We build machine-tending equipment and sell it through dealers, who install and service it in small machine shops.
They ask for a floor-mounted six-axis industrial robot arm to load heavy workpieces into machining centres.

1. Payload 35 kg, with its centre of gravity up to 150 mm in front of the tool face and 100 mm off the tool axis.
2. Reach 2.04 m from the base axis to the wrist centre.
3. Tool face to ISO 9409-1-100-6-M8.
4. Travel of at least ±150° at the base, ±90° from upright at the shoulder, 240° at the elbow, ±110° of wrist bend, and ±300° at both wrist rolls.
5. At least 160°/s on the first three axes and 270°/s on the wrist axes. Repeatability ±0.1 mm.
6. Feet within a 550 mm square, on M16 floor anchors. Nothing fixed to the base ends more than 620 mm behind the base axis.
7. No more than 450 kg, for the dealers' hoists.
8. It runs from our existing separate cabinet: 400 V three-phase, 5 kW on average. The cabinet's two cables end in heavy-duty rectangular plugs, sizes 24B and 10B.
9. Coolant mist and chips: IP54.
10. Every axis holds its place when power fails. If control is lost at full base speed, arm outstretched and loaded, the base axis must be stopped mechanically within 20° of first contact. A dealer then restores that stop with hand tools, without lifting the arm off its base.
11. A dealer can change any motor on site and reset the axes without measuring equipment. Axis positions survive six months switched off.
12. 800 a year. We are a machine builder with our own machining and assembly, but we have no gear grinder and no bevel-gear generator.

# The design

**What the load asks of each axis**

The payload weighs 343 N. At full reach its centre of gravity lies up to 2.23 m from the shoulder axis (J2), and 1.36 m from the elbow axis (J3). I allow 30 kg for the wrist, 64 kg for elbow and forearm, and 56 kg for the lower arm.

- J2: load 765 N m, wrist 559, elbow 672, lower arm about 180; together about 2,180 N m.
- J3: 467 + 303 + 126 = 896 N m.
- J4 and J5: 343 N × 0.345 m = 118 N m, plus the head's own weight: about 26 if all 30 kg of the wrist hung halfway to the tool face, so 144 at most.
- J6: 343 N × 0.1 m = 34 N m.

About J1 I estimate 530 kg m² with the motor's share, so 185°/s (3.23 rad/s) stores 2.76 kJ. The link masses are estimates until the first arm is weighed.

**Keeping the motors off the wrist**

The J5 and J6 motors could sit at the wrist. That moves 9 kg outward by about 1 m, adds 88 N m, and takes J3 to about 980 of the 1,000 N m its reducer gives. Their cables would also have to cross a J4 that turns ±350°. So all three wrist motors stand behind the elbow and drive through two tubes and a rod, nested in the forearm. No cable crosses the wrist, though tool hoses must then run outside.

**One arm beside the shoulder**

A forked lower arm would need a second leg outside the J2 motor, which reaches 245 mm from the middle plane. A single arm on one reducer is enough, because the forearm lies in the middle plane, only 79 mm from the centre of J2's bearing rows. The arm's inner face sweeps from 84 mm out at the shoulder to 152 mm at the elbow, and its hollow carries the harness.

The arm is A356 with walls about 10 mm thick. The same shape in iron adds about 43 kg and takes J2 to about 2,350 N m, so the castings beyond J2 are aluminium. Base and turret are ductile iron.

**Motors and reducers**

Each reducer is a bought cycloidal unit whose own bearings carry the joint, helped at J5 by a ball bearing in the head's far leg. I take 15% off motor torque for losses.

- J1: 23.9 N m × 108 gives 2,190; the reducer is rated 1,600. Its 4,000 N m peak reaches full speed in 0.43 s.
- J2: 23.9 × 141 gives 2,860; the reducer is rated 2,450. That holds 2,180 without a balancer.
- J3: 10.5 × 121 gives 1,080; the reducer is rated 1,000.
- J4 and J5: 3.2 N m through 82:1 and 79:1 gives 223 and 215, against 160 needed as rated torque.
- J6: 3.2 × 40.2 gives 109, against 80.

A J1 motor on the axis would block the cables. It stands 130 mm aside instead, and drives the hollow reducer through a 26:78 spur pair.

**Three shafts in one forearm**

The J6 rod is 18 mm thick and about 728 mm between supports, so it whirls near 4,100 rpm. With J5's 51:1 reducer it would turn at 3,995 rpm at 470°/s. A 33:1 reducer brings that down to 2,590.

The gears in the elbow shrink toward the motors: 68, 62 and 56 teeth. Each pinion therefore slides in with its motor past the gears before its own, with at least 1.5 mm to spare. Lip seals at both ends keep the forearm tube dry.

In the wrist, a mitre pair turns the J5 reducer. The J6 drive goes through a mitre pair, three spur gears in the head's far leg, and a second mitre pair.

**Catching a runaway base**

A rigid stop that gave 5 mm would see 2.76 kJ / 0.005 m = 550 kN on average. I use a pin that bends. It is 42CrMo4, tempered to about 750 MPa yield, with a waist that tapers from 37.8 to 29.4 mm so that the bending spreads along the taper. Near the root, 750 × 37.1³ / 6 = 6.4 kN m; over a 98 mm lever that is 65 kN. Then 65 kN × 43 mm = 2.8 kJ, and 43 mm at a radius of 233 mm is 10.6°. A plain 29.4 mm waist would yield at half that force and need about 21°.

A dog tenoned into the turret meets a polyurethane sleeve on the pin's head at 170.6°. The sleeve takes light bumps. The pin's foot stands loose in its socket under one M8 screw, reached through the base's rear window, so a bent pin lifts out with the turret in place.

**Castings machined here, tooth flanks ground outside**

At 800 a year, large hollow housings suit sand casting: cores form the gear rooms and cable ways, and 3 mm of stock is left on most machined faces. Dies this large are hard to justify at that number, and weldments would put long seams round every grease-tight room. The tall walls of the base and the connector box have 1° of draft.

We turn and hob the spur gears and grind their seats; a gear maker grinds the flanks. Mitre gears come lapped in pairs, and a shim behind each sets its mesh. T6 treatment and case-hardening also go out. Flat covers are cut by laser.

**The harness**

Twelve motor cables and an earth lead make a bundle about 45 mm across, which passes J1 in a 52 mm bore. Each of the first three axes twists it between clips. J1's 170° over 1.3 m is 131° a metre; J2 and J3 come to about 135 and 140. The cable is rated for 180. Motor plugs are coded by axis.

**Building and servicing it**

The J1 reducer goes onto the base, then the turret, J2 and the lower arm, then the elbow with J3. The forearm is built up with its shafts and bolted on. The wrist slides onto the splines before the wrist motors go in, so the shafts can still turn to find their teeth. The head hangs on its far bearing first, and the J5 case is screwed down last, where the bearings have put it.

Motors leave outward. For J2 and J3, a cover and a cap on the arm's side give access to the bolt that holds the reducer's input. Before any motor but J1's leaves, workpiece and gripper must come off, since the brake goes with the motor and the axis could drop. For J2 and J3 the forearm must also be slung from the dealer's hoist; the sling then holds up to about 1,410 N m at J2 and 430 at J3. Gauge holes in both links mark each axis's zero.

**Check against the brief**

- Payload: torque met by calculation; J2 and J3 use about 90% of their rating. The makers must still confirm the tilting loads on the reducers' bearings.
- Reach: met to the centimetre, 150 + 870 + √(1,005² + 170²) = 2,039 mm.
- Tool face: met; 63 mm recess, six M8 and an 8 mm pin hole on a 100 mm circle.
- Travel: met; ±170, ±100, 275 in all, ±350, ±125 and ±360°.
- Speed: met by ratio; 180°/s is the slowest main axis, 310 the slowest wrist axis. Lifting the outstretched load at 180°/s takes 2,180 × 3.14 / 0.85 = 8.1 kW from J2's 5 kW motor; its maker must confirm that for short swings.
- Repeatability: to be tested. I expect 0.4, 0.6 and 2 arcmin of gear play at J4, J5 and J6.
- Floor: met; feet 480 mm square, hood ends at 549 mm, eight M16 anchors.
- Mass: about 400 kg by adding up the pieces, and stated so for the dealers' hoists. That is under 450; to be weighed.
- Supply: voltage and sockets met; average power to be tested.
- IP54: to be tested.
- Holding: to be tested. Every motor has a brake; J2's must hold 2,180 / 141 = 15.5 N m, before any help from friction. The motor order must still name that torque.
- Base stop: about 12° from first contact by calculation, since 7 mm of sleeve is crushed first, about 14° if the drive keeps pushing at its rated torque, and about 17° if it pushes at its peak; a crash test is due. In that last case 4,000 N m pushes with 17 kN at the pin, which leaves 48 kN to stop the arm. The 2.76 kJ, and 0.12 more from the push through the sleeve, then take 60 mm, or 67 mm with the sleeve. A waist of 36 to 28 mm would need about 20°, the limit. Still to be worked out for the pin's 65 kN, a sixth more than that waist gives: the pressure of the tenon and the pin's foot on the iron, the twist in the dog's neck, and the load on the reducers. The pin itself may crack: 60 mm of travel, 73 mm above the taper's middle, leans it by about 39°; spread along the whole 60 mm taper, that stretches its skin by about 20%, and this steel breaks at about 12% in a tensile test. A longer waist or a tougher steel must be worked out before release. The pin can be renewed in place.
- Service: met by layout, though at J2 and J3 the harness must be drawn aside to reach the input's bolt. The gauges for the zero holes aren't in the model yet.
- Positions: two cells of about 2.4 Ah at 0.6 mA last about 11 months; to be tested.
- Volume and tooling: no gear grinder or bevel generator is needed, with castings, heat treatment, flank grinding and mitre gears bought in. Our machine hours for 800 a year are still to be added up.

Weak spots: J5's motor turns at 4,875 of 5,000 rpm, and J4 at full speed can add 80. At 375°/s the two would come to 5,020, so J5 is held to 370°/s. Stop blocks for J2 and J3 are options. After a crash, the dog and the reducers need inspection.

design.py (build123d, millimetres) builds the pieces and their assembly, and ends with product, the parts list, where each made piece names the folder of its shop programs. Its other words: bodies: what moves as one, the first standing still; joins: how the copies of a body hold; joints: a tree, each at 0 in the pose drawn; couples: gears, screws, belts and cables; cables: drawn only; order: each copy with the way it comes from, and how far; show: about six seconds of the product at work; stands: false if it is held, hung or bolted down; mounted: what a wall, door or bench holds; yearly: how many are made in a year; spec: the ratings, loads, sizes and flows of such a product; drives: what moves each axis; tools: tool points with their payload. Part 1 of 6:

FILE: design.py
"""Six-axis industrial robot arm: 35 kg payload, 2.04 m reach, wrist driven by three concentric shafts."""

import math
from functools import cache
from typing import NamedTuple

from build123d import *


# ---------------------------------------------------------------- axes and pose
SHOULDER_X, SHOULDER_Z = 150, 540  # J2 from J1 and the floor
ARM_LENGTH = 870  # J2 to J3
FOREARM_OFFSET, FOREARM_LENGTH = 170, 1005  # J3 to the wrist centre, across and along the forearm
FLANGE_REACH = 180  # wrist centre to the tool face
LEAN = 34.5

ARM = Pos(SHOULDER_X, 0, SHOULDER_Z) * Rot(0, -LEAN, 0)
ELBOW = ARM * Pos(0, 0, ARM_LENGTH)
WRIST = ELBOW * Pos(FOREARM_LENGTH, 0, FOREARM_OFFSET)

# Frames inside a link: z runs along the axis, and is the link's own x, y or z.
ALONG_X = Plane(origin=(0, 0, 0), x_dir=(0, 1, 0), z_dir=(1, 0, 0))
ALONG_Y = Plane(origin=(0, 0, 0), x_dir=(1, 0, 0), z_dir=(0, 1, 0))
ALONG_Z = Plane.XY
TURRET_J2 = ALONG_Y.shift_origin((SHOULDER_X, 0, SHOULDER_Z))
ARM_J3 = ALONG_Y.shift_origin((0, 0, ARM_LENGTH))
ELBOW_J4 = ALONG_X.shift_origin((0, 0, FOREARM_OFFSET))
SHAFTS = ELBOW * ELBOW_J4.location

# ---------------------------------------------------------------- shop sizes
STOCK = 3  # machining stock on castings
DRAFT = 1  # on tall walls that lie along the draw of their cores
TAPER = math.tan(math.radians(DRAFT))
EDGE = 0.5  # lead-in on turned ends, and the break on cut edges that a hand meets
PRESS, DRIVEN = 0.01, 0.03  # interference: a bearing (k5, M6) or a pin (m6); a keyed gear that is pressed home against a shoulder
SLIP, CLOSE, FINE = 0.1, 0.04, 0.02  # play of a spigot: in a casting; between ground faces; where it lines up bearings, shafts or gears, in a seat that is gauged
# Off each tooth's thickness: ground flanks; lapped pairs; the elbow's gears, whose centres two spigots set; the J1 pair, whose seats are bored from two sides. The wrist's trains leave 0.4, 0.6 and 2 arcmin at J4, J5 and J6.
BACKLASH, MITRE_BACKLASH, ELBOW_BACKLASH, J1_BACKLASH = 0.02, 0.015, 0.04, 0.06
SHIM = 0.5  # shims are picked in steps of 0.02 about this size
SEAL_LEAD, HUB_LEAD, THIN_LEAD = (2, 6), (1.5, 4), (0.8, 2.5)  # the cone that opens a lip seal: across, along
CORD, CORD_LEAD, CORD_SQUEEZED = 2, 2.7, 1.5  # O-rings lie in a chamfer at the mouth of a spigot's seat, or in a groove as wide
RUBBER, RUBBER_SQUEEZED, FOAM, FOAM_SQUEEZED = 1, 0.8, 5, 3.4  # gaskets: on even faces; in a cast recess, with the plate down on metal
PITCH = {3: 0.5, 4: 0.7, 5: 0.8, 6: 1, 8: 1.25, 10: 1.5, 12: 1.75}
CLEARANCE = {3: 3.4, 4: 4.5, 5: 5.5, 6: 6.6, 8: 9, 10: 11, 12: 13.5}
HEADS = {3: (5.5, 2.5), 4: (7, 3), 5: (8.5, 4), 6: (10, 5), 8: (13, 6), 10: (16, 8), 12: (18, 10)}  # ISO 4762: head, key
DOWEL, SMALL_DOWEL = 8, 5  # every flange joint is centred by its spigot and clocked by a diamond pin, which leaves the distance between them free
DOWEL_LENGTH, DOWEL_LAND, DOWEL_FLANK = {DOWEL: 20, SMALL_DOWEL: 12}, {DOWEL: 1.6, SMALL_DOWEL: 1}, 30
DOWEL_ROOM = 0.3  # beyond each end of a pin that is pressed into a reamed hole: the two holes' floors keep it in its place
ZERO_PIN, ZERO_DEPTH = 6, 8  # mastering: at an axis's zero a gauge enters a reamed hole in each of its two links
WASHERS = {5: (10, 5.3, 1), 6: (12, 6.4, 1.6), 8: (16, 8.4, 1.6), 10: (20, 10.5, 2), 12: (24, 13, 2.5)}  # ISO 7089, 300 HV
PLUG, PLUG_PITCH, PLUG_LENGTH, PLUG_COLLAR = 10, 1, 8, (16, 3)  # grease plugs M10x1; they seal in the thread, since their collars lie on cast skin


def polar(radius, angle):
    return (radius * math.cos(math.radians(angle)), radius * math.sin(math.radians(angle)))


def ring(circle, count, start=0.0):
    return [polar(circle / 2, start + 360 * k / count) for k in range(count)]


def grid(us, vs):
    return [(u, v) for u in us for v in vs]


def shifted(points, by):
    return [(u + by[0], v + by[1]) for u, v in points]


def mirrored(half):
    """An outline from its half on the +v side."""
    return [*half, *[(u, -v, *r) for u, v, *r in reversed(half) if v]]


def octagon(side, corner):
    a, b = side / 2, side / 2 - corner
    return mirrored([(a, b), (b, a), (-b, a), (-a, b)])


# ---------------------------------------------------------------- machined features
# Each lies in a frame, at the level z, and is cut from the side `way` (+1 or -1).
class Round(NamedTuple):
    """A round face, recess or seat. cored: its diameter as cast; hole: the opening in its floor."""
    name: str
    frame: Plane
    z: float
    way: int
    d: float
    depth: float = 0
    at: tuple = (0, 0)
    cored: float = 0
    hole: float = 0
    lead: float = 0
    fit: bool = False
    over: float = STOCK


class Flat(NamedTuple):
    """A faced pad within the corners (u0, v0, u1, v1), which keep the cutter's radius."""
    name: str
    frame: Plane
    z: float
    way: int
    corners: tuple
    radius: float = 10
    over: float = STOCK


class Holes(NamedTuple):
    """Drilled holes; tapped to `thread` deep, reamed, or with a spot face (diameter, depth). lead: the countersink at the mouth."""
    name: str
    frame: Plane
    z: float
    way: int
    points: list
    d: float
    depth: float
    tap: float = 0
    thread: float = 0
    pitch: float = 0
    ream: bool = False
    spot: tuple = ()
    lead: float = 0


class Rim(NamedTuple):
    """A broken edge: round a diameter or an outline, or at a mouth (side -1). depth: of the cutter's point."""
    name: str
    frame: Plane
    z: float
    way: int
    shape: object
    points: list = [(0, 0)]
    side: int = 1
    depth: float = 1.5
    arc: tuple = (0, 360)


class Groove(NamedTuple):
    """A face groove for an O-ring of the bore d."""
    name: str
    frame: Plane
    z: float
    way: int
    d: float
    at: tuple


def motor_seat(name, frame, z, way, motor, depth, at, cored, hole):
    """The O-ring lies in a groove beside the seat, so that the short spigot bears on all of its height."""
    return [Round(name, frame, z, way, motor.spigot + FINE, depth, at, cored, hole, EDGE, True, 0), Groove(name, frame, z, way, motor.o_ring, at)]


def tapped(name, frame, z, way, points, size, engaged, through=False):
    pitch = PITCH[size]
    thread = engaged + (2.5 if through else 1.5) * pitch
    return Holes(name, frame, z, way, points, round(size - pitch + 0.01, 1), thread + 1.5 * pitch + 0.3, size, thread, pitch)


def cleared(name, frame, z, way, points, size, wall, spot=()):
    return Holes(name, frame, z, way, points, CLEARANCE[size], wall + 1, spot=spot)


def dowelled(name, frame, z, way, points, size=DOWEL, room=2):
    return Holes(name, frame, z, way, points, size, DOWEL_LENGTH[size] / 2 + room, ream=True)


def sunk(holes):
    """Holes that stay open are countersunk."""
    return holes._replace(lead=EDGE)


def zero_hole(name, at, out):
    return sunk(Holes(name, Plane(origin=at, z_dir=out), 0, 1, [(0, 0)], ZERO_PIN, ZERO_DEPTH, ream=True))


def port(at, out, depth):
    """A grease port M10x1 that opens into a gear case."""
    return Holes("grease port", Plane(origin=at, z_dir=out), 0, 1, [(0, 0)], PLUG - PLUG_PITCH, depth, PLUG, PLUG_LENGTH + 3, PLUG_PITCH)


class Turning(NamedTuple):
    """A turned blank: steps (diameter, from, to) along z, outside and inside, and grooves in the bore. leads: {(side, level): (across, along)} for longer chamfers."""
    outside: list
    inside: list = []
    grooves: list = []
    leads: dict = {}


class Teeth(NamedTuple):
    module: float
    count: int
    start: float = 0
    end: float = 0
    thin: float = BACKLASH  # off each tooth; a spline's socket is wider by as much

    @property
    def pitch_radius(self):
        return self.module * self.count / 2

    @property
    def tip(self):
        return self.module * (self.count + 2)

    @property
    def step(self):
        return (self.tip, self.start, self.end)

    @property
    def neck(self):
        return self.module * (self.count - 2.5) - 0.3


class Key(NamedTuple):
    """DIN 6885 A; seat and way: its depths in shaft and hub."""
    width: float
    height: float
    length: float
    seat: float
    way: float


SHORT_KEY, LONG_KEY = Key(4, 4, 10, 2.5, 1.8), Key(4, 4, 16, 2.5, 1.8)
BEARINGS = {"6000": (10, 26, 8), "6001": (12, 28, 8), "6006": (30, 55, 13), "6007": (35, 62, 14), "6009": (45, 75, 16),
            "6202": (15, 35, 11), "6802": (15, 24, 5), "6812": (60, 78, 10), "6816": (80, 100, 10), "6901": (12, 24, 6), "6910": (50, 72, 12)}
CIRCLIPS = {75: (78, 2.65, 2.5, 5), 55: (58, 2.15, 2, 5), 35: (37, 1.6, 1.5, 3.4), 26: (27.2, 1.3, 1.2, 2.8)}  # DIN 472 by bore: groove, its width, the ring's thickness and breadth
SEALS = {"Tube seal": (60, 80, 8), "J2 input seal": (50, 72, 8), "J3 input seal": (35, 52, 7), "J4 input seal": (60, 80, 8), "Head seal": (60, 75, 8),
         # The forearm's tube is dry: each of its three shafts has a seal toward the elbow's gear case and one toward the wrist
         "J4 hub seal": (55, 80, 8), "J5 hub seal": (40, 62, 7), "J6 hub seal": (24, 40, 7), "J4 nose seal": (40, 50, 7), "J5 stub seal": (35, 52, 7), "J6 stub seal": (14, 20, 5)}
CAPS = {"J2 cap": (52, 7), "J3 cap": (37, 7), "J6 cap": (22, 4), "J6 gear cap": (22, 4)}  # rubber-coated sealing caps: diameter, height
BONDED_SEALS, BONDED_T = {4: (4.5, 7), 8: (8.7, 14), 12: (12.7, 18)}, {4: 1, 8: 1, 12: 1.5}  # under the heads of screws whose holes would pass a seal by


def clip_groove(bore, level, way=-1):
    """The groove of a circlip that bears at this level."""
    d, width, *_ = CIRCLIPS[bore]
    return (d, *sorted((level, level + way * width)))


# ---------------------------------------------------------------- servo motors, to their makers' flange sizes
class Motor(NamedTuple):
    side: float
    corner: float
    flange: float  # thickness
    body: float  # across the housing
    housing: float  # where the finned cap begins
    length: float
    hub: float  # across the encoder's cap
    fins: int
    spigot: float
    circle: float
    screw: int
    shaft: float
    reach: float  # of the shaft
    shoulder: float
    key: Key
    end_screw: int
    box: tuple  # terminal box: out from the axis, width, from, to
    power: int  # thread of the power socket

    @property
    def bolts(self):
        return ring(self.circle, 4, 45)

    @property
    def o_ring(self):
        return round(self.spigot) + 4


LARGE_THREAD, SMALL_THREAD, ENCODER_THREAD = 27, 17, 12  # no power plug fits an encoder socket
LARGE = Motor(180, 16, 20, 166, 178, 228, 62, 20, 114.3, 200, 12, 35, 75, 6, Key(10, 8, 56, 5, 3.3), 12, (118, 50, 160, 212), LARGE_THREAD)
MEDIUM = Motor(130, 12, 14, 124, 180, 222, 58, 20, 110, 145, 8, 24, 55, 6, Key(8, 7, 40, 4, 3.3), 8, (86, 48, 156, 200), SMALL_THREAD)
SMALL = Motor(100, 8, 12, 98, 135, 196, 58, 14, 80, 100, 6, 19, 40, 4, Key(6, 6, 28, 3.5, 2.8), 6, (72, 60, 120, 184), SMALL_THREAD)  # IEC 60072 FF100
SPIGOT_HEIGHT, MOTOR_SEAL = 3, 7
PLUG_SIZES, SOCKET_LENGTH, PLUG_BODY, PLUG_OUTLET = {LARGE_THREAD: 35, SMALL_THREAD: 21, ENCODER_THREAD: 16}, 10, 22, 16  # angle plugs: across the coupling nut

# ---------------------------------------------------------------- base
SOLE, FOOT_TOP, BASE_TOP, BASE_CEILING = 3, 30, 125, 105
FOOT, FOOT_INNER, FOOT_CORNER, FOOT_WAIST = 240, 116, 12, 192
DRUM_R, DRUM_TOP_R, DRUM_KNEE, BASE_WALL = 182, 172, 86, 9
BLOCK_FRONT, BLOCK_STEP, BLOCK_REAR, BLOCK_HALF, BLOCK_TOP, BLOCK_LEDGE = -258, -355, -402, 200, 192, 112  # its plan at the ledge
SWING_R, SWING_SLOPE, SWING_BLEND, STOP_POCKET = 250, 34, 30, 124  # the hollow in which the turret's tabs and dog pass
NECK_HALF, WINDOW_HALF, WINDOW_TOP, BREATHER_AT = 118, 168, 102, (-340, 0)
GREASE_WAY_AT, GREASE_WAY, GREASE_RING = (112, 0), 6, 8  # from the port in the drum up into the J1 reducer, and its O-ring
WINDOW_X, EARTH_AT, BOX_EARTH_AT, PLATE_EARTH_AT = -330, (-140, 32), (-120, 91), (-29, 0)  # each earth lug lies on a machined seat that is masked from the paint
# The stop of J1 is a pin that bends, and so takes up the stretched, loaded arm and its drive at full speed. Its waist tapers as the moment falls, so that it yields along its whole length.
# The dog meets a polyurethane sleeve on the pin's head; it reaches past the pin's axis, and keeps it on its flat as it leans.
# The thick foot stays straight, and stands loose in its socket: with one screw undone, a bent pin is lifted, drawn back past the turret's flange, and renewed with its sleeve.
STOP_AT, STOP_SOCKET, STOP_FOOT, STOP_ROOT, STOP_TOP = (-233, 0), 50, 10, 75, 214
BUFFER_D, BUFFER_BORE, BUFFER_LENGTH = 40, 25, 50  # the sleeve is stretched over the head, down to its shoulder
PIN_FOOT, PIN_WAIST, PIN_TAPER, PIN_HEAD, PIN_LEAD = STOP_SOCKET - 2 * SLIP, (37.8, 29.4), 60, BUFFER_BORE + 1, (1, 3)
PIN_SHOULDER = STOP_TOP - BUFFER_LENGTH
STOP_SCREW_Z, STOP_SCREW_HEADING, NECK_RADIUS = 40, 215, 5  # the screw is reached through the rear window
PIN_GROOVE = (STOP_SOCKET - 6, STOP_SCREW_Z - 7, STOP_SCREW_Z + 7)  # for the screw
PIN_PROFILE = [(PIN_FOOT / 2 - PIN_LEAD[0], STOP_FOOT), (PIN_FOOT / 2, STOP_FOOT + PIN_LEAD[1]), (PIN_FOOT / 2, STOP_ROOT - EDGE), (PIN_FOOT / 2 - EDGE, STOP_ROOT),
               (PIN_WAIST[0] / 2, STOP_ROOT, NECK_RADIUS), (PIN_WAIST[1] / 2, STOP_ROOT + PIN_TAPER), (PIN_WAIST[1] / 2, PIN_SHOULDER),
               (PIN_HEAD / 2, PIN_SHOULDER), (PIN_HEAD / 2, STOP_TOP - PIN_LEAD[1]), (PIN_HEAD / 2 - PIN_LEAD[0], STOP_TOP)]
STOP_WELL, STOP_PILLAR = (60, 84), 88  # the well widens from its floor to its mouth, and leaves the bending pin free
STOP_SCREW_SEAT = Plane(origin=(*shifted([polar(STOP_PILLAR / 2 - 1, STOP_SCREW_HEADING)], STOP_AT)[0], STOP_SCREW_Z), x_dir=(0, 0, 1), z_dir=polar(1, STOP_SCREW_HEADING))
PURGE_AT = (-216, -51)
J1_ZERO_AT = polar(190, 160)  # a gauge pin drops through the turret's flange into the base
FOOT_PADS, FOOT_PAD_D = grid((-175, 175), (-175, 175)), 88
ANCHORS = [*grid((-155, 155), (-195, 195)), *grid((-195, 195), (-155, 155))]  # eight M16 anchor bolts
JACK_HOLES, FOOT_THREADS = grid((-214, 214), (-214, 214)), grid((-162, 162), (-162, 162))
ANCHOR_SEAT_D, ANCHOR_SEAT = 34, FOOT_TOP - 2
FLOOR_DOWELS = grid((218,), (-128, 128))
FLOOR_COVER_Z, FLOOR_COVER_D, FLOOR_OPENING, FLOOR_RIM = 10, 320, 286, 23
FLOOR_COVER_TOP, BOX_FACE = FLOOR_COVER_Z - RUBBER_SQUEEZED, BLOCK_STEP - RUBBER_SQUEEZED
FLOOR_COVER_BOLTS = ring(304, 6, 30)
PLATE_T, TAPPED_T = 3, 5
HATCH_Y, HATCH_Z, HATCH_SIZE, HATCH_WINDOW, HATCH_RECESS = -194, 64, (140, 116), (88, 68), (104, 84)
HATCH_BOLTS = grid((-60, 60), (-48, 48))
HATCH = ALONG_Y.shift_origin((0, 0, HATCH_Z))
BOX_BOLTS, BOX_BOSS, BOX_SEAT = grid((-184, 184), (24, 78)), 18, BLOCK_REAR - 1  # their heads bear on spot-faced bosses
BOX_TIP, BOX_BROW, BOX_TOP, BOX_WALL, BOX_GAP = -549, 98, 195, 6, 1.5
FLAP_X, FLAP_HALF, FLAP_Z, FLAP_TAB = -370, 186, 190.5, (8, 16)  # the box's roof laps over the seam, into a recess of the base
PANEL_Z, PANEL_SIZE, PANEL_WINDOW, PANEL_RECESS, PANEL_WALL = 50, (340, 88), (316, 52), (328, 64), 13  # connector plate
PANEL = ALONG_X.shift_origin((0, 0, PANEL_Z))
PANEL_BOLTS = grid((-120, 0, 120), (-38, 38))
SOCKETS = {"Power socket": (-92, 130), "Signal socket": (26, 83)}  # heavy-duty sizes 24B and 10B: place, screw pitch
SOCKET_PITCH, SOCKET_FLANGE, SOCKET_INSERT = 32, 4, 16
BOARD_SIZE, BOARD_T, BOARD_Y, BOARD_SPACER = (112, 48), 1.6, 100, 30
BOARD_BOLTS, BOARD_PLUG_AT = grid((-20, 52), (-20, 20)), (-43, 0)
CELLS_Y, CELL_WINDOW, CELL_COVER, CELL_COVER_BOLTS = BOARD_Y + 16, (56, 40), (84, 64), grid((-24, 24), (-26, 26))  # the cells are changed from outside
HOLDERS, HOLDER_PEGS = grid((-10,), (11, -11)), [(2.75, 6), (49.25, -6)]  # AA cell holders: their plus pins, and their pegs from there

# ---------------------------------------------------------------- J1: hollow cycloidal reducer, carrier down
J1_RATIO = 36
J1_CASE_Z, TURRET_Z, J1_CASE_D, J1_SPIGOT, J1_PILOT = 134, 217, 344, 264, 120
J1_CARRIER_BOLTS, J1_CARRIER_DOWELS, J1_FACE_RING = ring(200, 12, 15), [(-100, 0)], 260
J1_SPIGOT_HEIGHT = 18  # it centres the turret before bearing and seal meet their seats
J1_PLACES = ring(304, 16, -2)
J1_CASE_BOLTS, J1_DOWELS = J1_PLACES[13:] + J1_PLACES[2:9], J1_PLACES[12:13]  # cheek and pedestal cover the other places
WHEEL_Z, WHEEL_PILOT, WHEEL_BEARING_Z = 246, 78, 286
WHEEL_BOLTS = ring(102, 6)
WHEEL_FLOAT = 0.6  # above the outer ring of the wheel's bearing: more than reducer, wheel and turret can add up to
J1_WHEEL_TEETH, J1_PINION_TEETH = Teeth(2.5, 78, WHEEL_Z, 271, J1_BACKLASH), Teeth(2.5, 26, 245, 273, J1_BACKLASH)
J1_MOTOR_ANGLE, J1_MOTOR_Z, J1_PAD_FOOT = 227, 403, 382
J1_MOTOR_AT = polar(J1_WHEEL_TEETH.pitch_radius + J1_PINION_TEETH.pitch_radius, J1_MOTOR_ANGLE)
TUBE_D, TUBE_SEAT, TUBE_BORE, TUBE_FOOT, TUBE_SEAT_TOP, TUBE_SEAL_Z = 60, 62, 52, 119, 159, 300
TUBE_TOP, COLLAR_BORE, COLLAR_TOP, FOAM_PLUG = 311, 70, 333, (73, 15)  # a foam plug closes the harness's way above the tube
COLLAR_MOUTH, COLLAR_LIP = 60, 328  # a lip keeps the plug in
CABLE_TUBE = Turning([(68, TUBE_FOOT - 6, TUBE_FOOT), (TUBE_SEAT + 2 * DRIVEN, TUBE_FOOT, TUBE_SEAT_TOP), (TUBE_D, TUBE_SEAT_TOP, TUBE_TOP)], [(TUBE_BORE, TUBE_FOOT - 6, TUBE_TOP)],
                     leads={(1, TUBE_TOP): SEAL_LEAD, (-1, TUBE_FOOT - 6): (3, 8), (-1, TUBE_TOP): (1, 4)})
J1_WHEEL = Turning([J1_WHEEL_TEETH.step, (86, J1_WHEEL_TEETH.end, WHEEL_BEARING_Z), (80 + PRESS, WHEEL_BEARING_Z, WHEEL_BEARING_Z + 10)],
                   [(WHEEL_PILOT, WHEEL_Z, WHEEL_Z + 5), (66, WHEEL_Z + 5, WHEEL_BEARING_Z + 10)])
J1_WASHER_Z = J1_MOTOR_Z - LARGE.reach - 1
AT_6910, PINION_RING = 300, (66, 296, 316)  # the pinion has a bearing of its own above its teeth; the ring that holds it, as cored
J1_PINION = Turning([J1_PINION_TEETH.step, (56, J1_PINION_TEETH.end, AT_6910), (50 + PRESS, AT_6910, AT_6910 + 12), (49, AT_6910 + 12, J1_MOTOR_Z - LARGE.shoulder)],
                    [(44, J1_PINION_TEETH.start, J1_WASHER_Z), (LARGE.shaft, J1_WASHER_Z, J1_MOTOR_Z - LARGE.shoulder)])
RINGS = {  # outside, hole and thickness
    "J1 end washer": (42, CLEARANCE[12], 5), "End washer": (25, CLEARANCE[6], 3), "Gear washer": (16, CLEARANCE[4], 1.5), "Idler spacer": (14, 10.1, 3),
    "J4 support ring": (55, 45.1, 3), "J5 support ring": (42, 30.1, 2.5), "J6 support ring": (21, 15.1, 1.5),
    "Large mitre shim": (35, 25, SHIM), "Small mitre shim": (18, 12.1, SHIM), "Stub shim": (61.9, 50, SHIM),
    "Serrated washer": (10, 5.3, 1.4), "Retaining washer": (12, 4.3, 1), **{f"Washer M{size}": sizes for size, sizes in WASHERS.items()}}

# ---------------------------------------------------------------- turret
TURRET_R, TURRET_TOP, TURRET_SEAT, DOME_R, DOME_TOP, TURRET_WALL = 212, 251, 250, 140, 320, 12
PEDESTAL_R, TAB_X, TAB_Y, TAB_Z = 53, (76, 142), 238, (219, 235)
CHEEK_R, CHEEK_Y, CHEEK_BACK, NECK_Y, NECK_X, DECK_Z = 175, 10, 68, -90, 66, 410
LUG_X, LUG_Y, LUG_TOP = (68, 168), 46, 739
RELIEF_R, RELIEF_FLARE = (176, 202), 2  # the relief under the flange opens on a bevel, so that the face leaves no sharp edge there
J2_MOTOR_Y = -17
WALL_ROWS = [(240, 211.5, 25), (262, 211.5, 25), (285, 214.5, 23), (310, 223, 19), (340, 239, 14), (370, 256, 9), (400, 272.5, 4), (428, 288, 1)]  # front wall: z, x, sag at 100 from the middle
KNEE_ANGLE, HORN_WALL = -29, TURRET_WALL + 2  # where the front wall meets the cheek's rim
HORN_SIDE = [(NECK_Y, 200), (NECK_Y, 385, 150), (-56, 470, 120), (CHEEK_Y, 552, 60), (CHEEK_Y, 800), (CHEEK_BACK, 800), (CHEEK_BACK, 200)]  # y, z
HORN_WINDOW = [(NECK_X + HORN_WALL, TURRET_TOP), (158, TURRET_TOP, 12), (180, 296, 80), (238, DECK_Z - HORN_WALL, 18), (NECK_X + HORN_WALL, DECK_Z - HORN_WALL, 12)]
DOG_X, DOG_HALF, DOG_Z, DOG_FOOT, DOG_FOOT_HALF = (176, 198, 217, 240), 18, 178, 10, 64  # x: the foot's two edges, the flap's two edges; it meets the pin at 170.6 degrees
DOG_NECK, DOG_NECK_HALF, DOG_RIB_HALF, DOG_TENON, DOG_PLAY = 206, 22, 12, 12, 0.3  # a tenon in the turret takes the blow off the screws
DOG_GUSSET = 20  # from the flap back under the foot: it leads the blow from the rib into the tenon
DOG_KEYS = [(DOG_X[0], DOG_X[1], DOG_FOOT_HALF), (DOG_X[0], DOG_NECK, DOG_NECK_HALF)]  # the tenon's two bars: from, to, half width
DOG_BOLTS, TRIP_SCREW = grid((187,), (-52, 0, 52)), [(226, 0)]
CLIPS, CLIP_WIDTH, CLIP_BAND, CLIP_EAR = {"Trunk clip": 45, "Harness clip": 28, "Lead clip": 16}, 16, 1.5, 8  # bores
TRUNK_R, COLLAR_CLIP_Z = CLIPS["Trunk clip"] / 2 + CLIP_BAND, COLLAR_TOP + CLIP_WIDTH / 2 + 1
COLLAR_CLIP_SEAT = Plane(origin=(TRUNK_R + 5, -TRUNK_R, COLLAR_CLIP_Z), x_dir=(1, 0, 0), z_dir=(0, 1, 0))  # on a post beside the collar: its clip holds all leads on the axis, and takes the twist of J1
BRACKET_AT, BRACKET_WIDTH, BRACKET_FOOT, BRACKET_HEIGHT, BRACKET_BEND = (-62, 160), 30, 50, 90, 5
BRACKET_BOLTS, BRACKET_CLIP_Z = grid((26, 42), (0,)), 80
BASE_CLIP_HEADING, ELBOW_CLIP_HEADING, ELBOW_CLIP_AT, ELBOW_BRACKET_AT, LEAD_CLIP_AT = 40, -35, (121, 42), (30, 267), (-96, 50, 0)
BASE_CLIP_SEAT = Plane(origin=(-285, 9, 30), x_dir=(0, 0, -1), z_dir=polar(1, BASE_CLIP_HEADING + 90))  # its screw is reached through the rear window
J2_BLOCK_BOLTS = [(240, -372), (222, -342), (96, -365), (96, -335)]  # optional stop blocks behind the cheek meet the arm's flanks
STOP_SLOPE, STOP_PLATE_SIZE, STOP_PLATE_T = 58.5, (50, 22), 4
STOP_FACE = Plane(origin=(216, -101, 327), x_dir=Vector(1, 0, 0).rotate(Axis.Y, -STOP_SLOPE), z_dir=Vector(0, 0, -1).rotate(Axis.Y, -STOP_SLOPE))
STOP_BOLTS = grid((-14, 14), (0,))


# ---------------------------------------------------------------- J2 and J3: solid cycloidal reducers
# Each input is bolted on its motor's shaft. The two spigots leave it 0.02 off centre at most, and the housing's two seats 0.01 more.
class Reducer(NamedTuple):
    """Levels are y, from the robot's middle plane."""
    ratio: int
    body: float
    flange: float
    carrier: float
    back: float
    seat: float  # where the flange bears
    flange_top: float
    body_top: float
    face: float  # of the output
    screw: int
    case_bolts: list
    case_dowels: list
    carrier_bolts: list
    dowels: list
    motor: Motor
    motor_y: float
    hub: float  # of the input
    datum: float  # a bore through the housing's web, cut with the reducer's seat; the motor's seat is set out from it
    bolt_seat: float  # where the input is bolted to the motor's shaft
    cap: tuple  # closes the carrier's bore
    outlet: tuple  # grease goes in behind the unit, and leaves by a plug here in the output's face


J2 = Reducer(141, 260, 340, 220, 36, 62, 81, 122, 130, 12, ring(310, 18), [polar(155, 10)], ring(180, 16, 11.25), ring(130, 2), LARGE, J2_MOTOR_Y, 50, 64, 84, CAPS["J2 cap"], (0, 50))
J3 = Reducer(121, 186, 232, 152, 90, 128, 149, 164, 172, 10, ring(208, 16, 11.25), [(104, 0)], ring(124, 12, 15), ring(80, 2), MEDIUM, 15, 35, 46, 92, CAPS["J3 cap"], (0, -37))
J2_WEB, J3_WEB = 4, 34  # the inner faces of the webs that carry the motors

# ---------------------------------------------------------------- lower arm
ARM_IN, ARM_WAIST_IN, ARM_OUT, ARM_WALL, ARM_DRAFT = 84, 152, 234, 10, 3
ARM_HUB_R, HUB_DRAFT, ARM_TOP_R = 173, 6, 126
ARM_ROWS = [(136, 130), (112, 215), (99, 300), (92, 400), (90, 520), (93, 640), (98, 710), (108, 780)]  # half width, height
ARM_SWEEP = [(ARM_IN, 110), (104, 215), (121, 310), (137, 400), (149, 490), (ARM_WAIST_IN, 560)]  # inner face: y, height
ARM_HOLES, ARM_HOLE_D = (312, 634), 72
ARM_THREADS = [(x, -z) for x, z in grid((-20, 20), [z - 14 for z in ARM_HOLES])]  # in the outer wall
ARM_CLIP_X = 20.5  # two harness clips and an earth screw inside the outer wall, each facing one of the holes
ARM_CLIPS, ARM_EARTH, ARM_EARTH_Y = [(ARM_CLIP_X, -z - 10) for z in ARM_HOLES], (-ARM_CLIP_X, -ARM_HOLES[0] - 10), 221
J2_FLOOR, J3_FLOOR, HUB_STOCK = 150, 186, 2  # under the heads of the carrier bolts
ARM_COVERS = {"Shoulder cover": (ALONG_Y, 270, 230), "Upper cover": (ARM_J3, 196, 160)}  # frame, outside, opening
COVER_Y, GROMMET_HOLE, GROMMET_BORE = ARM_OUT + 1, 60, 48

# ---------------------------------------------------------------- elbow
CASE_REAR, CASE_FRONT, CASE_HALF, CASE_BOTTOM, CASE_TOP, CASE_WALL = 110, 220, 108, -72, 278, 12
ROOT_X, ROOT_PILOT, ROOT_BOSS_R = 230, 112, 105
GEAR_ROOM = (132, 207)
HUB_R, BULGE_Y, TOP_PAD, RIM_TOP = 120, 149, 295, 282
ROOT_BOLTS, ROOT_DOWELS = ring(180, 16, 11.25), [(90, 0)]
FIXTURE_HOLES = grid((6,), (-96, 96))  # two tie screws hold the casting while its motor seats are bored; the forearm's flange covers them
J3_BLOCK_BOLTS = grid((124,), (-100, -128))  # an optional stop block on the bulge meets the arm's two lugs
LID_X, LID_SIZE = 223, (166, 112)
LID = ALONG_X.shift_origin((0, -13, -11))
LID_BOLTS = grid((-72, 72), (-45, 45))
SIDE_SCREWS = grid((124, 193), (-40, 52))

# ---------------------------------------------------------------- wrist drives; levels run along the forearm from J3
# A mesh has 0.08 of backlash. The two spigots can close its centres by 0.02, and the seats' places and the run-out by 0.05 more, which leaves 0.03.
PINION_TEETH = {4: Teeth(1.5, 34, 185, 202, ELBOW_BACKLASH), 5: Teeth(1.5, 40, 161, 178, ELBOW_BACKLASH), 6: Teeth(1.5, 46, 134, 148, ELBOW_BACKLASH)}
GEAR_TEETH = {4: Teeth(1.5, 68, 186, 201, ELBOW_BACKLASH), 5: Teeth(1.5, 62, 162, 177, ELBOW_BACKLASH), 6: Teeth(1.5, 56, 135, 147, ELBOW_BACKLASH)}
MOTOR_ANGLE = {4: 20, 5: 137, 6: 223}
MOTOR_AT = {n: polar(PINION_TEETH[n].pitch_radius + GEAR_TEETH[n].pitch_radius, angle) for n, angle in MOTOR_ANGLE.items()}
PINION_BACK, PINION_WASHER, PINION_HUB = CASE_REAR + SMALL.shoulder, CASE_REAR + SMALL.reach + 1, 38
PINIONS = {n: Turning([(PINION_HUB, PINION_BACK, t.start), t.step, *[(PINION_HUB, t.end, PINION_WASHER)] * (t.end < PINION_WASHER)],
                      [(SMALL.shaft, PINION_BACK, PINION_WASHER), *[(28, PINION_WASHER, t.end)] * (t.end > PINION_WASHER)])
           for n, t in PINION_TEETH.items()}
AT_6202, AT_6006, AT_6009 = 160, 192, 236  # each outer ring lies between a shoulder and a circlip, each inner ring between a support ring and its gear
FOREARM_START = ROOT_X - 8
HUB_SEAL_AT = {4: FOREARM_START, 5: GEAR_TEETH[5].end + 2, 6: GEAR_TEETH[6].end + 2}  # behind each bearing a seal runs on the gear's ground hub
HUB_SEATS = {n: (SEALS[f"J{n} hub seal"][1], z, z + SEALS[f"J{n} hub seal"][2]) for n, z in HUB_SEAL_AT.items()}
HUB_D = {n: SEALS[f"J{n} hub seal"][0] for n in HUB_SEAL_AT}
J6_CAP_SEAT = (CAPS["J6 gear cap"][0], GEAR_TEETH[6].start, GEAR_TEETH[6].start + CAPS["J6 gear cap"][1])  # a cap shuts the last gear's keyway
GEARS = {4: Turning([(72, HUB_SEAL_AT[5], GEAR_TEETH[4].start), GEAR_TEETH[4].step, (66, GEAR_TEETH[4].end, AT_6006 + 19), (HUB_D[4], AT_6006 + 19, AT_6009)],
                    [HUB_SEATS[5], (55 - PRESS, HUB_SEATS[5][2], AT_6006 + 13), (45 - DRIVEN, AT_6006 + 13, AT_6009)], [clip_groove(55, AT_6006)], {(1, AT_6009): HUB_LEAD}),
         5: Turning([(50, HUB_SEAL_AT[6], GEAR_TEETH[5].start), GEAR_TEETH[5].step, (HUB_D[5], GEAR_TEETH[5].end, AT_6006)],
                    [HUB_SEATS[6], (35 - PRESS, HUB_SEATS[6][2], AT_6202 + 11), (30 - DRIVEN, AT_6202 + 11, AT_6006)], [clip_groove(35, AT_6202)], {(1, AT_6006): HUB_LEAD}),
         6: Turning([GEAR_TEETH[6].step, (HUB_D[6], GEAR_TEETH[6].end, AT_6202)], [J6_CAP_SEAT, (15 - 2 * PRESS, J6_CAP_SEAT[2], AT_6202)], leads={(1, AT_6202): HUB_LEAD})}
SUPPORT_AT = {4: AT_6009 + 16, 5: AT_6006 + 13, 6: AT_6202 + 11}
SHOULDER_AT = {n: z + RINGS[f"J{n} support ring"][2] for n, z in SUPPORT_AT.items()}
# The splines' flanks are not finished after hardening: 0.08, 0.08 and 0.06 of side play take up what the quench moves them. They are packed with anti-fretting paste.
SPLINES = {4: Teeth(1, 45, 737, 757, 0.04), 5: Teeth(1, 27, 856, 875, 0.04), 6: Teeth(0.8, 16, 886, 900, 0.03)}
RUN_OUT = 13  # room for the hob behind a spline
SPLINE_LEAD, SOCKET_LEAD = (1.5, 1.5), (2.8, 2.8)  # together they catch a shaft that lies anywhere in its tube


def drive_shaft(n, seat, start, stock, bore):
    s, shoulder = SPLINES[n], SHOULDER_AT[n]
    outside = [(seat + PRESS, start, shoulder), (stock, shoulder, s.start - RUN_OUT), (s.neck, s.start - RUN_OUT, s.start), s.step]
    return Turning(outside, [(bore, start, s.end)] if bore else [], leads={(1, s.end): SPLINE_LEAD})


DRIVE_SHAFTS = {4: drive_shaft(4, 45, SHOULDER_AT[5] + 1, 48.3, 38.1), 5: drive_shaft(5, 30, SHOULDER_AT[6] + 1, 33.7, 21.1), 6: drive_shaft(6, 15, J6_CAP_SEAT[2] + 1, 18, 0)}
SHAFT_KEY_AT = {4: 221, 5: 183, 6: 150}

# ---------------------------------------------------------------- forearm and J4
ROOT_R, ROOT_TOP, FOREARM_R, FOREARM_WALL, FRONT_R, FOREARM_END = 102, 245, 55, 8, 82, 778
FOREARM_BOSSES, BOSS_TOP = (440, 553), 63
CLIP_GROOVE = clip_groove(75, AT_6009)
J4_RATIO, J4_SPIGOT, J4_BACK, J4_FLANGE_TOP, J4_SEAM, J4_FACE, J4_R = 41, 124, 758, 793, 822, 848, 68
J4_WEB, J4_WEB_BORE, J4_SEAL_Z = (728, 742), 70, 732  # a lip seal keeps the reducer's grease out of the tube
J4_CASE_BOLTS, J4_CARRIER_BOLTS, J4_CASE_DOWELS, J4_CARRIER_DOWELS = ring(148, 16), ring(124, 18, 10), [polar(74, 11.25)], [(48, 0)]
J4_ZERO_ANGLE = 100

# ---------------------------------------------------------------- wrist; x and y from the wrist centre
BODY_BACK, BODY_FLANGE, BODY_HALF, STEM_R, STEM_HALF = J4_FACE - FOREARM_LENGTH, 12, 42, 55, 37
LARGE_MITRE, SMALL_MITRE = Teeth(2, 26), Teeth(1.5, 20)  # cut to order, hardened and lapped in pairs by a gear maker: the shop has no bevel generator
LARGE_MITRE_BACK, SMALL_MITRE_BACK = 46, 25  # apex to the shoulder; a shim behind each hub sets the mesh
STUB_START = SPLINES[5].start - 1
AT_6007 = (STUB_START + 16, FOREARM_LENGTH - LARGE_MITRE_BACK - 14)
AT_6802, AT_6901 = 915, FOREARM_LENGTH - SMALL_MITRE_BACK - 6
J4_NOSE, J4_SPIGOT_END = 846, AT_6007[0] - SHIM - FINE  # the carrier's spigot is so long that it centres the wrist before the splines meet
J4_NOSE_SEAL_AT, J5_STUB_SEAL_AT, J6_STUB_SEAL_AT = J4_NOSE - 1, AT_6007[0] - 9, AT_6802 + 7  # the closed side of each seal, which faces the dry tube
J6_SEAL_SEAT = (SEALS["J6 stub seal"][1], AT_6802 + 5, J6_STUB_SEAL_AT + SEALS["J6 stub seal"][2])  # it also frees the 6802's inner ring from the shoulder
MITRE_RELIEF = (28.6, AT_6901 - 3, AT_6901 - 0.5)  # keyway and press fit end in this groove of the large mitre gear, short of the 6901's seat
J5_STUB = Turning([(35 + PRESS, STUB_START, AT_6007[0] + 14), (41, AT_6007[0] + 14, AT_6007[1]), (35 + PRESS, AT_6007[1], AT_6007[1] + 14), (24 + PRESS, AT_6007[1] + 14, MITRE_RELIEF[1]),
                   (23, MITRE_RELIEF[1], AT_6901)],
                  [(25.2, STUB_START, AT_6802 - 3), (24 - PRESS, AT_6802 - 3, AT_6802 + 5), J6_SEAL_SEAT, (16, J6_SEAL_SEAT[2], AT_6901)],
                  [(30, SPLINES[5].end + 1.5, SPLINES[5].end + 6.5)], {(-1, STUB_START): SOCKET_LEAD, (1, STUB_START): THIN_LEAD})  # the spline's cutter runs out into the groove
J6_STUB = Turning([(20, SPLINES[6].start - 1, AT_6802), (15 + PRESS, AT_6802, AT_6802 + 6), (SEALS["J6 stub seal"][0], AT_6802 + 6, AT_6901), (12 + PRESS, AT_6901, FOREARM_LENGTH - 12)],
                  [(11.4, SPLINES[6].start - 1, SPLINES[6].end + 7)], [(15.2, SPLINES[6].end + 1.5, SPLINES[6].end + 6.5)],
                  {(-1, SPLINES[6].start - 1): SOCKET_LEAD, (1, AT_6901): (0.3, 1.5)})
J5_STUB_KEY_AT, J6_STUB_KEY_AT = MITRE_RELIEF[1] - 5.5, AT_6901 + 12.5
J5_RATIO, J5_SPIGOT, J5_SEAT, J5_FLANGE_R, J5_FLANGE_TOP, J5_BODY_R, J5_TOP = 51, 132, -66, 82, -91, 72, -104
J5_CARRIER_BOLTS = [polar(38, way * angle) for angle in (20, 60, 128) for way in (1, -1)]
J5_PILOT, J5_CARRIER_SEAT, J5_WEB, BODY_HUB_R, HUB_FLAT = 60, -87, -97.5, 49, 43
J5_CASE_BOLTS, J5_COVER_BOLTS, J5_CASE_DOWELS, J5_CARRIER_DOWELS = ring(156, 20), ring(134, 8, 10), [polar(76, 9)], [(-38, 0)]
COVER_CROWN, COVER_SPIGOT = 5, 116
ROUND_COVER = Turning([(120, -118, -110), (2 * J5_BODY_R, -110, J5_TOP), (COVER_SPIGOT - SLIP, J5_TOP, J5_TOP + 3)], [(108, -109, J5_TOP + 3)])
LEG_IN, NEAR_LEG_R, FAR_LEG_R, GEAR_FLOOR, FAR_LEG_OUT = 46, 86, 60, 68, 84
HEAD_SIDE, HEAD_CORNER, HEAD_REAR, HEAD_FRONT = 136, 18, 104, 125
FRONT_CROSS_X = 85  # the second cross shaft
HEAD_TEETH = Teeth(1.5, 32, 70, 80)
IDLER_ANGLE = -math.degrees(math.acos(FRONT_CROSS_X / 4 / HEAD_TEETH.pitch_radius))
IDLER_AT = polar(2 * HEAD_TEETH.pitch_radius, IDLER_ANGLE)
CARTRIDGE_SPIGOT, CARTRIDGE_SEAT, CARTRIDGE_BOLTS = 36, 60, ring(48, 4, 45)
AT_6001, AT_6812, AT_6000, HEAD_SEAL_Y = (SMALL_MITRE_BACK, GEAR_FLOOR - 8), GEAR_FLOOR - 10, 71, 49
# The 6812's outer ring is as tight in the aluminium as its C3 play allows. It stands proud of three pockets, whose washers clamp it on its shoulder, warm or cold.
# The reducer locates the head, so the inner ring finds its own place on the cartridge
WARM_PRESS, RING_PROUD, RETAINERS = 0.02, 0.1, [polar(43, angle) for angle in (20, 120, 240)]

CARTRIDGE = Turning([(CARTRIDGE_SPIGOT - FINE, SMALL_MITRE_BACK, BODY_HALF), (60 + PRESS, BODY_HALF, GEAR_FLOOR)],
                    [(28 - PRESS, AT_6001[0], AT_6001[0] + 8), (24, AT_6001[0] + 8, AT_6001[1]), (28 - PRESS, AT_6001[1], GEAR_FLOOR)], leads={(1, BODY_HALF): SEAL_LEAD})
CROSS_SHAFT = Turning([(12 + PRESS, 12, AT_6001[0] + 8), (16, AT_6001[0] + 8, AT_6001[1]), (12 + PRESS, AT_6001[1], HEAD_TEETH.end - 0.5)])
CROSS_KEYS_AT = (18.5, 73.5)
J5_INPUT_KEY_AT, J6_INPUT_KEY_AT = J5_STUB_KEY_AT - FOREARM_LENGTH, FRONT_CROSS_X + CROSS_KEYS_AT[0]
HEAD_GEAR = Turning([(20, GEAR_FLOOR, HEAD_TEETH.start), HEAD_TEETH.step], [(12, GEAR_FLOOR, HEAD_TEETH.end)])  # its end screw draws it on, so no force passes the bearings
IDLER_TEETH = HEAD_TEETH._replace(start=69.5, end=83)
IDLER = Turning([IDLER_TEETH.step], [(22, IDLER_TEETH.start, AT_6000), (26 - PRESS, AT_6000, IDLER_TEETH.end)], [clip_groove(26, AT_6000 + 8, 1)])
GEAR_COVER_Y = FAR_LEG_OUT + RUBBER_SQUEEZED
IDLER_PIN = Turning([(8 + 1.5 * PRESS, GEAR_FLOOR - 14, GEAR_FLOOR), (10 + PRESS, GEAR_FLOOR, AT_6000 + 8),
                     (14, AT_6000 + 8, GEAR_COVER_Y - 0.5)])  # the cover keeps it in the warm aluminium
GEAR_COVER_BOLTS = [*[polar(51, angle) for angle in (90, 150, 210, 270)], *grid((72,), (-53, 53)), *grid((113,), (-34, 34))]
J6_RATIO, J6_PILOT, J6_FLANGE_TOP, J6_R, J6_FACE = 33, 100, 143, 64, 164
J6_CAP_SEAT_Z = 147  # an anvil backs the J6 input through the carrier while its mitre gear is pressed on; then a cap shuts the way
J6_CASE_BOLTS = [polar(76, corner + off) for corner in range(45, 360, 90) for off in (-7, 7)]
J6_CASE_DOWELS, FLANGE_DOWELS = [polar(60, 45)], ring(82, 2, 15)  # the flange's two dowels carry the tool's torque
# Tool face to ISO 9409-1-100-6-M8: 125 outside, 63 H7 recess, six M8 and an 8 H7 pin hole on 100.
TOOL_FLANGE = Turning([(125, J6_FACE, FLANGE_REACH)], [(30, J6_FACE, FLANGE_REACH - 6), (63, FLANGE_REACH - 6, FLANGE_REACH)])
TOOL_THREADS, (TOOL_PIN, *TOOL_BOLTS), TOOL_SEAT = ring(100, 6), ring(100, 6, 90), FLANGE_REACH - 8


# ---------------------------------------------------------------- sketches and shared features
def corners(points):
    """Each corner of a closed outline as (in, middle, out); a third number rounds it."""
    out = []
    for k, (u, v, *radius) in enumerate(points):
        here = Vector(u, v)
        if not radius:
            out.append((here, None, here))
            continue
        back, on = ((Vector(*points[i % len(points)][:2]) - here).normalized() for i in (k - 1, k + 1))
        half = math.radians(back.get_angle(on)) / 2
        leg, rise = radius[0] / math.tan(half), radius[0] / math.sin(half) - radius[0]
        out.append((here + back * leg, here + (back + on).normalized() * rise, here + on * leg))
    return out


def outline(points, plane=Plane.XY, z=0.0):
    bends, edges = corners(points), []
    for (start, middle, end), following in zip(bends, [*bends[1:], bends[0]]):
        if middle is not None:
            edges.append(Edge.make_three_point_arc(start, middle, end))
        if (following[0] - end).length > 1e-6:
            edges.append(Edge.make_line(end, following[0]))
    return Face(Wire(edges)).moved(plane.offset(z).location)


def offset_outline(points, by):
    """A convex, anticlockwise outline, grown on all sides."""
    out = []
    for k, (u, v, *radius) in enumerate(points):
        back, on = ((Vector(*points[i % len(points)][:2]) - Vector(u, v)).normalized() for i in (k - 1, k + 1))
        moved = Vector(u, v) - (back + on).normalized() * by / math.sin(math.radians(back.get_angle(on)) / 2)
        out.append((moved.X, moved.Y, *[r + by for r in radius]))
    return out


def rectangle(u0, v0, u1, v1, radius=0):
    return [(u, v, *[radius] * bool(radius)) for u, v in ((u0, v0), (u1, v0), (u1, v1), (u0, v1))]


def centred(size, radius=0):
    return rectangle(-size[0] / 2, -size[1] / 2, size[0] / 2, size[1] / 2, radius)


def prism(points, frame, start, end, mode=Mode.ADD, draft=0):
    """Extrudes an outline between two levels of a frame. With draft it narrows on the way, and its corners run anticlockwise."""
    return extrude(outline(points, frame, start), end - start, dir=frame.z_dir, taper=draft, mode=mode)


def side_prism(points, y0, y1, mode=Mode.ADD):
    """Extrudes an outline in x and z between two values of y."""
    return prism([(x, -z, *r) for x, z, *r in points], ALONG_Y, y0, y1, mode)


def spun(points, frame=ALONG_Z, at=(0, 0), mode=Mode.ADD):
    """Revolves a half section (radius, level) about a frame's axis."""
    origin = frame.from_local_coords(at)
    section = outline(points, Plane(origin=origin, x_dir=frame.x_dir, z_dir=-frame.y_dir))
    return revolve(section, Axis(origin, frame.z_dir), mode=mode)


def disc(d, start, end, frame=ALONG_Z, at=(0, 0), mode=Mode.ADD):
    return spun([(0, start), (d / 2, start), (d / 2, end), (0, end)], frame, at, mode)


def stepped(steps, side, leads={}):
    """The profile (radius, level) of turned steps, outside (1) or inside (-1), with every free edge chamfered."""
    points = []
    for k, (d, start, end) in enumerate(steps):
        for level, inward, other in ((start, 1, k - 1), (end, -1, k + 1)):
            drop = (d - steps[other][0]) * side / 2 if 0 <= other < len(steps) else EDGE
            c = EDGE if drop > EDGE + 0.05 else max(drop, 0)
            across, along = leads.get((side, level), (c, c))
            points += [(d / 2 - side * across, level), (d / 2, level + inward * along)][::inward] if c else [(d / 2, level)]
    return [p for k, p in enumerate(points) if not k or math.dist(p, points[k - 1]) > 1e-6]


def turn_blank(blank):
    start, end = blank.outside[0][1], blank.outside[-1][2]
    inside = stepped(blank.inside, -1, blank.leads) if blank.inside else [(0, start), (0, end)]
    if inside[-1][1] < end:
        inside = [*inside[:-2], (inside[-2][0], inside[-1][1]), (0, inside[-1][1]), (0, end)]
    if inside[0][1] > start:
        inside = [(0, start), (0, inside[0][1]), (inside[1][0], inside[0][1]), *inside[2:]]
    spun([*stepped(blank.outside, 1, blank.leads), *reversed(inside)])
    for groove in blank.grooves:
        disc(*groove, mode=Mode.SUBTRACT)


def rim_cutter(f):
    tip, half = f.side * (f.depth - EDGE), f.depth + 0.5
    if isinstance(f.shape, list):
        kept = loft([outline(offset_outline(f.shape, -EDGE - level), f.frame, f.z + f.way * level) for level in (-half - 0.5, 1)], ruled=True, mode=Mode.PRIVATE)
        return [prism(offset_outline(f.shape, tip), f.frame, f.z - f.way * half, f.z + f.way * 0.5, Mode.PRIVATE) - kept]
    vee = [(f.shape / 2 + tip + out, f.z + f.way * level) for out, level in ((-half, 0.5), (0, -f.depth), (half, 0.5))]
    groove = revolve(outline(vee, Plane.XZ), Axis.Z, f.arc[1] - f.arc[0], mode=Mode.PRIVATE)
    return [groove.moved(f.frame.location * Pos(*at) * Rot(0, 0, f.arc[0])) for at in f.points]


def cutter(feature):
    """What a feature removes."""
    f = feature
    if isinstance(f, Rim):
        return rim_cutter(f)
    if isinstance(f, Flat):
        return [prism(rectangle(*f.corners, f.radius), f.frame, f.z, f.z + f.way * (f.over + 1), Mode.PRIVATE)]
    if isinstance(f, Groove):
        section, points = rectangle(f.d / 2, -CORD_SQUEEZED, f.d / 2 + CORD_LEAD, 0.5), [f.at]
    elif isinstance(f, Round):
        r = f.d / 2
        mouth = [(r, -f.lead), (r + f.lead, 0), (r + f.lead, 0.5), (r, 0.5)] if f.lead else []
        section, points = [(0, -f.depth), (r, -f.depth), *mouth, (r, f.over + 1), (0, f.over + 1)], [f.at]
    else:
        section, points = [(0, -f.depth), (f.d / 2, -f.depth)], f.points
        if f.tap:
            section += [(f.d / 2, -f.thread), (f.tap / 2, -f.thread)]
        if f.spot:
            section += [(section[-1][0], -f.spot[1]), (f.spot[0] / 2, -f.spot[1])]
        if f.lead:
            section += [(section[-1][0], -f.lead), (section[-1][0] + f.lead + 0.5, 0.5)]
        section += [(section[-1][0], STOCK if f.spot else 0.5), (0, STOCK if f.spot else 0.5)]
    tool = spun([(r, f.z + f.way * level) for r, level in section], f.frame, mode=Mode.PRIVATE)
    return [tool.moved(Location(f.frame.x_dir * u + f.frame.y_dir * v)) for u, v in points]


def machine(features):
    for feature in features:
        add(cutter(feature), mode=Mode.SUBTRACT)


def half_tooth(module, pitch_radius, radius, thin):
    """Half the angle that a 20 degree involute tooth takes at a radius."""
    pressure = math.radians(20)
    there = math.acos(min(1, pitch_radius * math.cos(pressure) / radius))
    return (math.pi * module / 2 - thin) / 2 / pitch_radius + math.tan(pressure) - pressure - math.tan(there) + there


def flank(teeth, thin, tip, pitch_radius=None):
    """Points (radius, half angle) from root to tip."""
    r = pitch_radius or teeth.pitch_radius
    root, top = r - 1.25 * teeth.module, r + tip * teeth.module
    radii = [root + (top - root) * k / 5 for k in range(6)]
    return [(q, math.degrees(half_tooth(teeth.module, r, q, thin))) for q in radii]


def toothed(count, points, z):
    """A wheel's section, with a tooth on +x."""
    edges, step = [], 360 / count
    for k in range(count):
        rising = [Vector(*polar(q, k * step - half), z) for q, half in points]
        falling = [Vector(*polar(q, k * step + half), z) for q, half in reversed(points)]
        following = Vector(*polar(points[0][0], (k + 1) * step - points[0][1]), z)
        edges += [Edge.make_spline(rising), Edge.make_line(rising[-1], falling[0]), Edge.make_spline(falling), Edge.make_line(falling[-1], following)]
    return Face(Wire(edges))


def cut_teeth(teeth):
    rim = Face(Wire.make_circle(teeth.tip / 2 + 1, Plane.XY.offset(teeth.start)))
    gaps = rim - toothed(teeth.count, flank(teeth, teeth.thin, 1.05), teeth.start)
    extrude(gaps, teeth.end - teeth.start, dir=(0, 0, 1), mode=Mode.SUBTRACT)


def spline_socket(teeth):
    """The outline of the broach for a spline."""
    points, step = flank(teeth, -teeth.thin, 1.2), 360 / teeth.count
    return [polar(q, k * step + way * half) for k in range(teeth.count) for way in (-1, 1) for q, half in points[::-way]]


def keyway(key, bore, start, end):
    prism(rectangle(0, -key.width / 2, bore / 2 + key.way, key.width / 2), ALONG_Z, start, end, Mode.SUBTRACT)


def key_on(key, shaft, z, mode=Mode.ADD):
    """A key, or its seat, on the +x side of a shaft."""
    slot = rectangle(-key.width / 2, z - key.length / 2, key.width / 2, z + key.length / 2, key.width / 2)
    prism(slot, ALONG_X, shaft / 2 - key.seat, shaft / 2 - key.seat + key.height, mode)


def edges_at(part, axis, level):
    """The edges that lie in the plane square to an axis (0, 1, 2) at that level."""
    return [e for e in part.edges() if all(abs(tuple(e @ t)[axis] - level) < 1e-3 for t in (0, 0.4, 1))]


def blend(part, radius, where):
    """Rounds the edges whose ends and middle all lie where asked."""
    fillet([e for e in part.edges() if all(where(e @ t) for t in (0, 0.5, 1))], radius)


def soft_prism(points, frame, start, end, radius, draft=0):
    """A boss or lug whose outer face has rounded edges."""
    with BuildPart(mode=Mode.PRIVATE) as boss:
        prism(points, ALONG_Z, start, end, draft=draft)
        fillet(edges_at(boss, 2, end), radius)
    add(boss.part.moved(frame.location))


# ---------------------------------------------------------------- base
BASE_PORTS = [port((180, 0, 108), (1, 0, 0), 73), port((*PURGE_AT, BASE_TOP + 2), (0, 0, 1), 20)._replace(name="purge air port")]
BASE_FEATURES = [
    sunk(tapped("jacking screws", ALONG_Z, FOOT_TOP, 1, JACK_HOLES, 8, FOOT_TOP - SOLE, through=True)),
    *[Round("foot pad", ALONG_Z, 0, -1, FOOT_PAD_D + 4, at=at) for at in FOOT_PADS],
    Round("floor cover recess", ALONG_Z, SOLE, -1, FLOOR_COVER_D + 4, FLOOR_COVER_Z - SOLE, hole=FLOOR_OPENING, over=0),
    tapped("floor cover screws", ALONG_Z, FLOOR_COVER_Z, -1, FLOOR_COVER_BOLTS, 5, 6.5),
    cleared("carrier bolts", ALONG_Z, BASE_CEILING, -1, J1_CARRIER_BOLTS, 12, BASE_TOP + STOCK - BASE_CEILING, spot=(20, 1)),
    Round("reducer face", ALONG_Z, BASE_TOP, 1, 2 * DRUM_TOP_R + 2, hole=J1_PILOT - 2 * STOCK),
    Round("reducer pilot", ALONG_Z, BASE_TOP, 1, J1_PILOT, 8, cored=J1_PILOT - 2 * STOCK, hole=J1_PILOT - 2 * STOCK, lead=1, fit=True, over=0),
    Rim("rim of the reducer face", ALONG_Z, BASE_TOP, 1, 2 * DRUM_TOP_R, depth=0.9),
    *[Round("washer seat", ALONG_Z, FOOT_TOP, 1, ANCHOR_SEAT_D, FOOT_TOP - ANCHOR_SEAT, at, over=0) for at in ANCHORS],
    Rim("mouths of the washer seats", ALONG_Z, FOOT_TOP, 1, ANCHOR_SEAT_D, ANCHORS, -1),
    sunk(Holes("anchor bolts", ALONG_Z, ANCHOR_SEAT, 1, ANCHORS, 18, ANCHOR_SEAT + 1)),
    sunk(tapped("transport brackets", ALONG_Z, FOOT_TOP, 1, FOOT_THREADS, 8, 12)),
    sunk(Holes("floor dowels", ALONG_Z, FOOT_TOP, 1, FLOOR_DOWELS, 12, FOOT_TOP - SOLE + 1.5, ream=True)),
    dowelled("carrier dowel", ALONG_Z, BASE_TOP, 1, J1_CARRIER_DOWELS),
    sunk(dowelled("J1 zero", ALONG_Z, BASE_TOP - 1, 1, [J1_ZERO_AT])._replace(depth=ZERO_DEPTH)),
    Holes("socket drain", ALONG_Z, SOLE, -1, [STOP_AT], 8, STOP_FOOT - SOLE + 1),
    Round("stop pin socket", ALONG_Z, STOP_ROOT, 1, STOP_SOCKET, STOP_ROOT - STOP_FOOT, STOP_AT, lead=1, fit=True, over=0.5),
    tapped("stop pin screw", STOP_SCREW_SEAT, 0, 1, [(0, 0)], 8, (STOP_PILLAR - STOP_SOCKET) / 2 - 1, through=True),
    Flat("box face", ALONG_Z, BLOCK_LEDGE - 2, -1, (BLOCK_STEP - 20, -BLOCK_HALF - 22, BLOCK_STEP, BLOCK_HALF + 22), over=BLOCK_LEDGE - 2 - SOLE),
    tapped("box screws", ALONG_X, BLOCK_STEP, -1, BOX_BOLTS, 8, 13),
    tapped("hatch screws", HATCH, HATCH_Y, -1, HATCH_BOLTS, 6, 9.5),
    *BASE_PORTS,
    Holes("grease way", ALONG_Z, BASE_TOP, 1, [GREASE_WAY_AT], GREASE_WAY, 17, spot=(GREASE_RING + 2 * CORD + 0.5, CORD_SQUEEZED)),
    port((*BREATHER_AT, BLOCK_TOP), (0, 0, 1), 14)._replace(name="breather"),
    tapped("earth screw", ALONG_X, BLOCK_STEP, -1, [EARTH_AT], 5, 9),
    tapped("clip screw", BASE_CLIP_SEAT, 0, 1, [(0, 0)], 5, 7),
]


def block_plan(inset, z, rear):
    """The outline of the base's rear block at the level z."""
    inset += (z - BLOCK_LEDGE) * TAPER
    half, neck = BLOCK_HALF - inset, NECK_HALF - inset
    return mirrored([(-100, neck), (-220 - inset * 0.64, neck, 26 + inset), (BLOCK_FRONT - inset * 0.64, half, 16 - inset), (rear + inset, half)])


def flap_plan(gap):
    front, tab = FLAP_X + gap, FLAP_TAB[1] + gap
    return mirrored([(front + FLAP_TAB[0], tab, 3), (front, tab), (front, FLAP_HALF + gap, 3), (BLOCK_REAR - 4, FLAP_HALF + gap)])


def swing_room(inset, floor):
    """The hollow in the base's rear block for the turret's tabs and the stop."""
    slope, top, above = math.radians(SWING_SLOPE), BLOCK_TOP - inset, BLOCK_TOP + 8
    low, high = (SWING_R + inset / math.cos(slope) + (z - BASE_TOP) * math.tan(slope) for z in (floor, top))
    spun([(0, floor), (low, floor), (high, top, SWING_BLEND - inset), (high + 20, top), (high + 20, above), (0, above)], mode=Mode.SUBTRACT)
    spun([(0, floor), (STOP_POCKET / 2 + inset, floor), (STOP_POCKET / 2 + inset + 4, above), (0, above)], at=STOP_AT, mode=Mode.SUBTRACT)
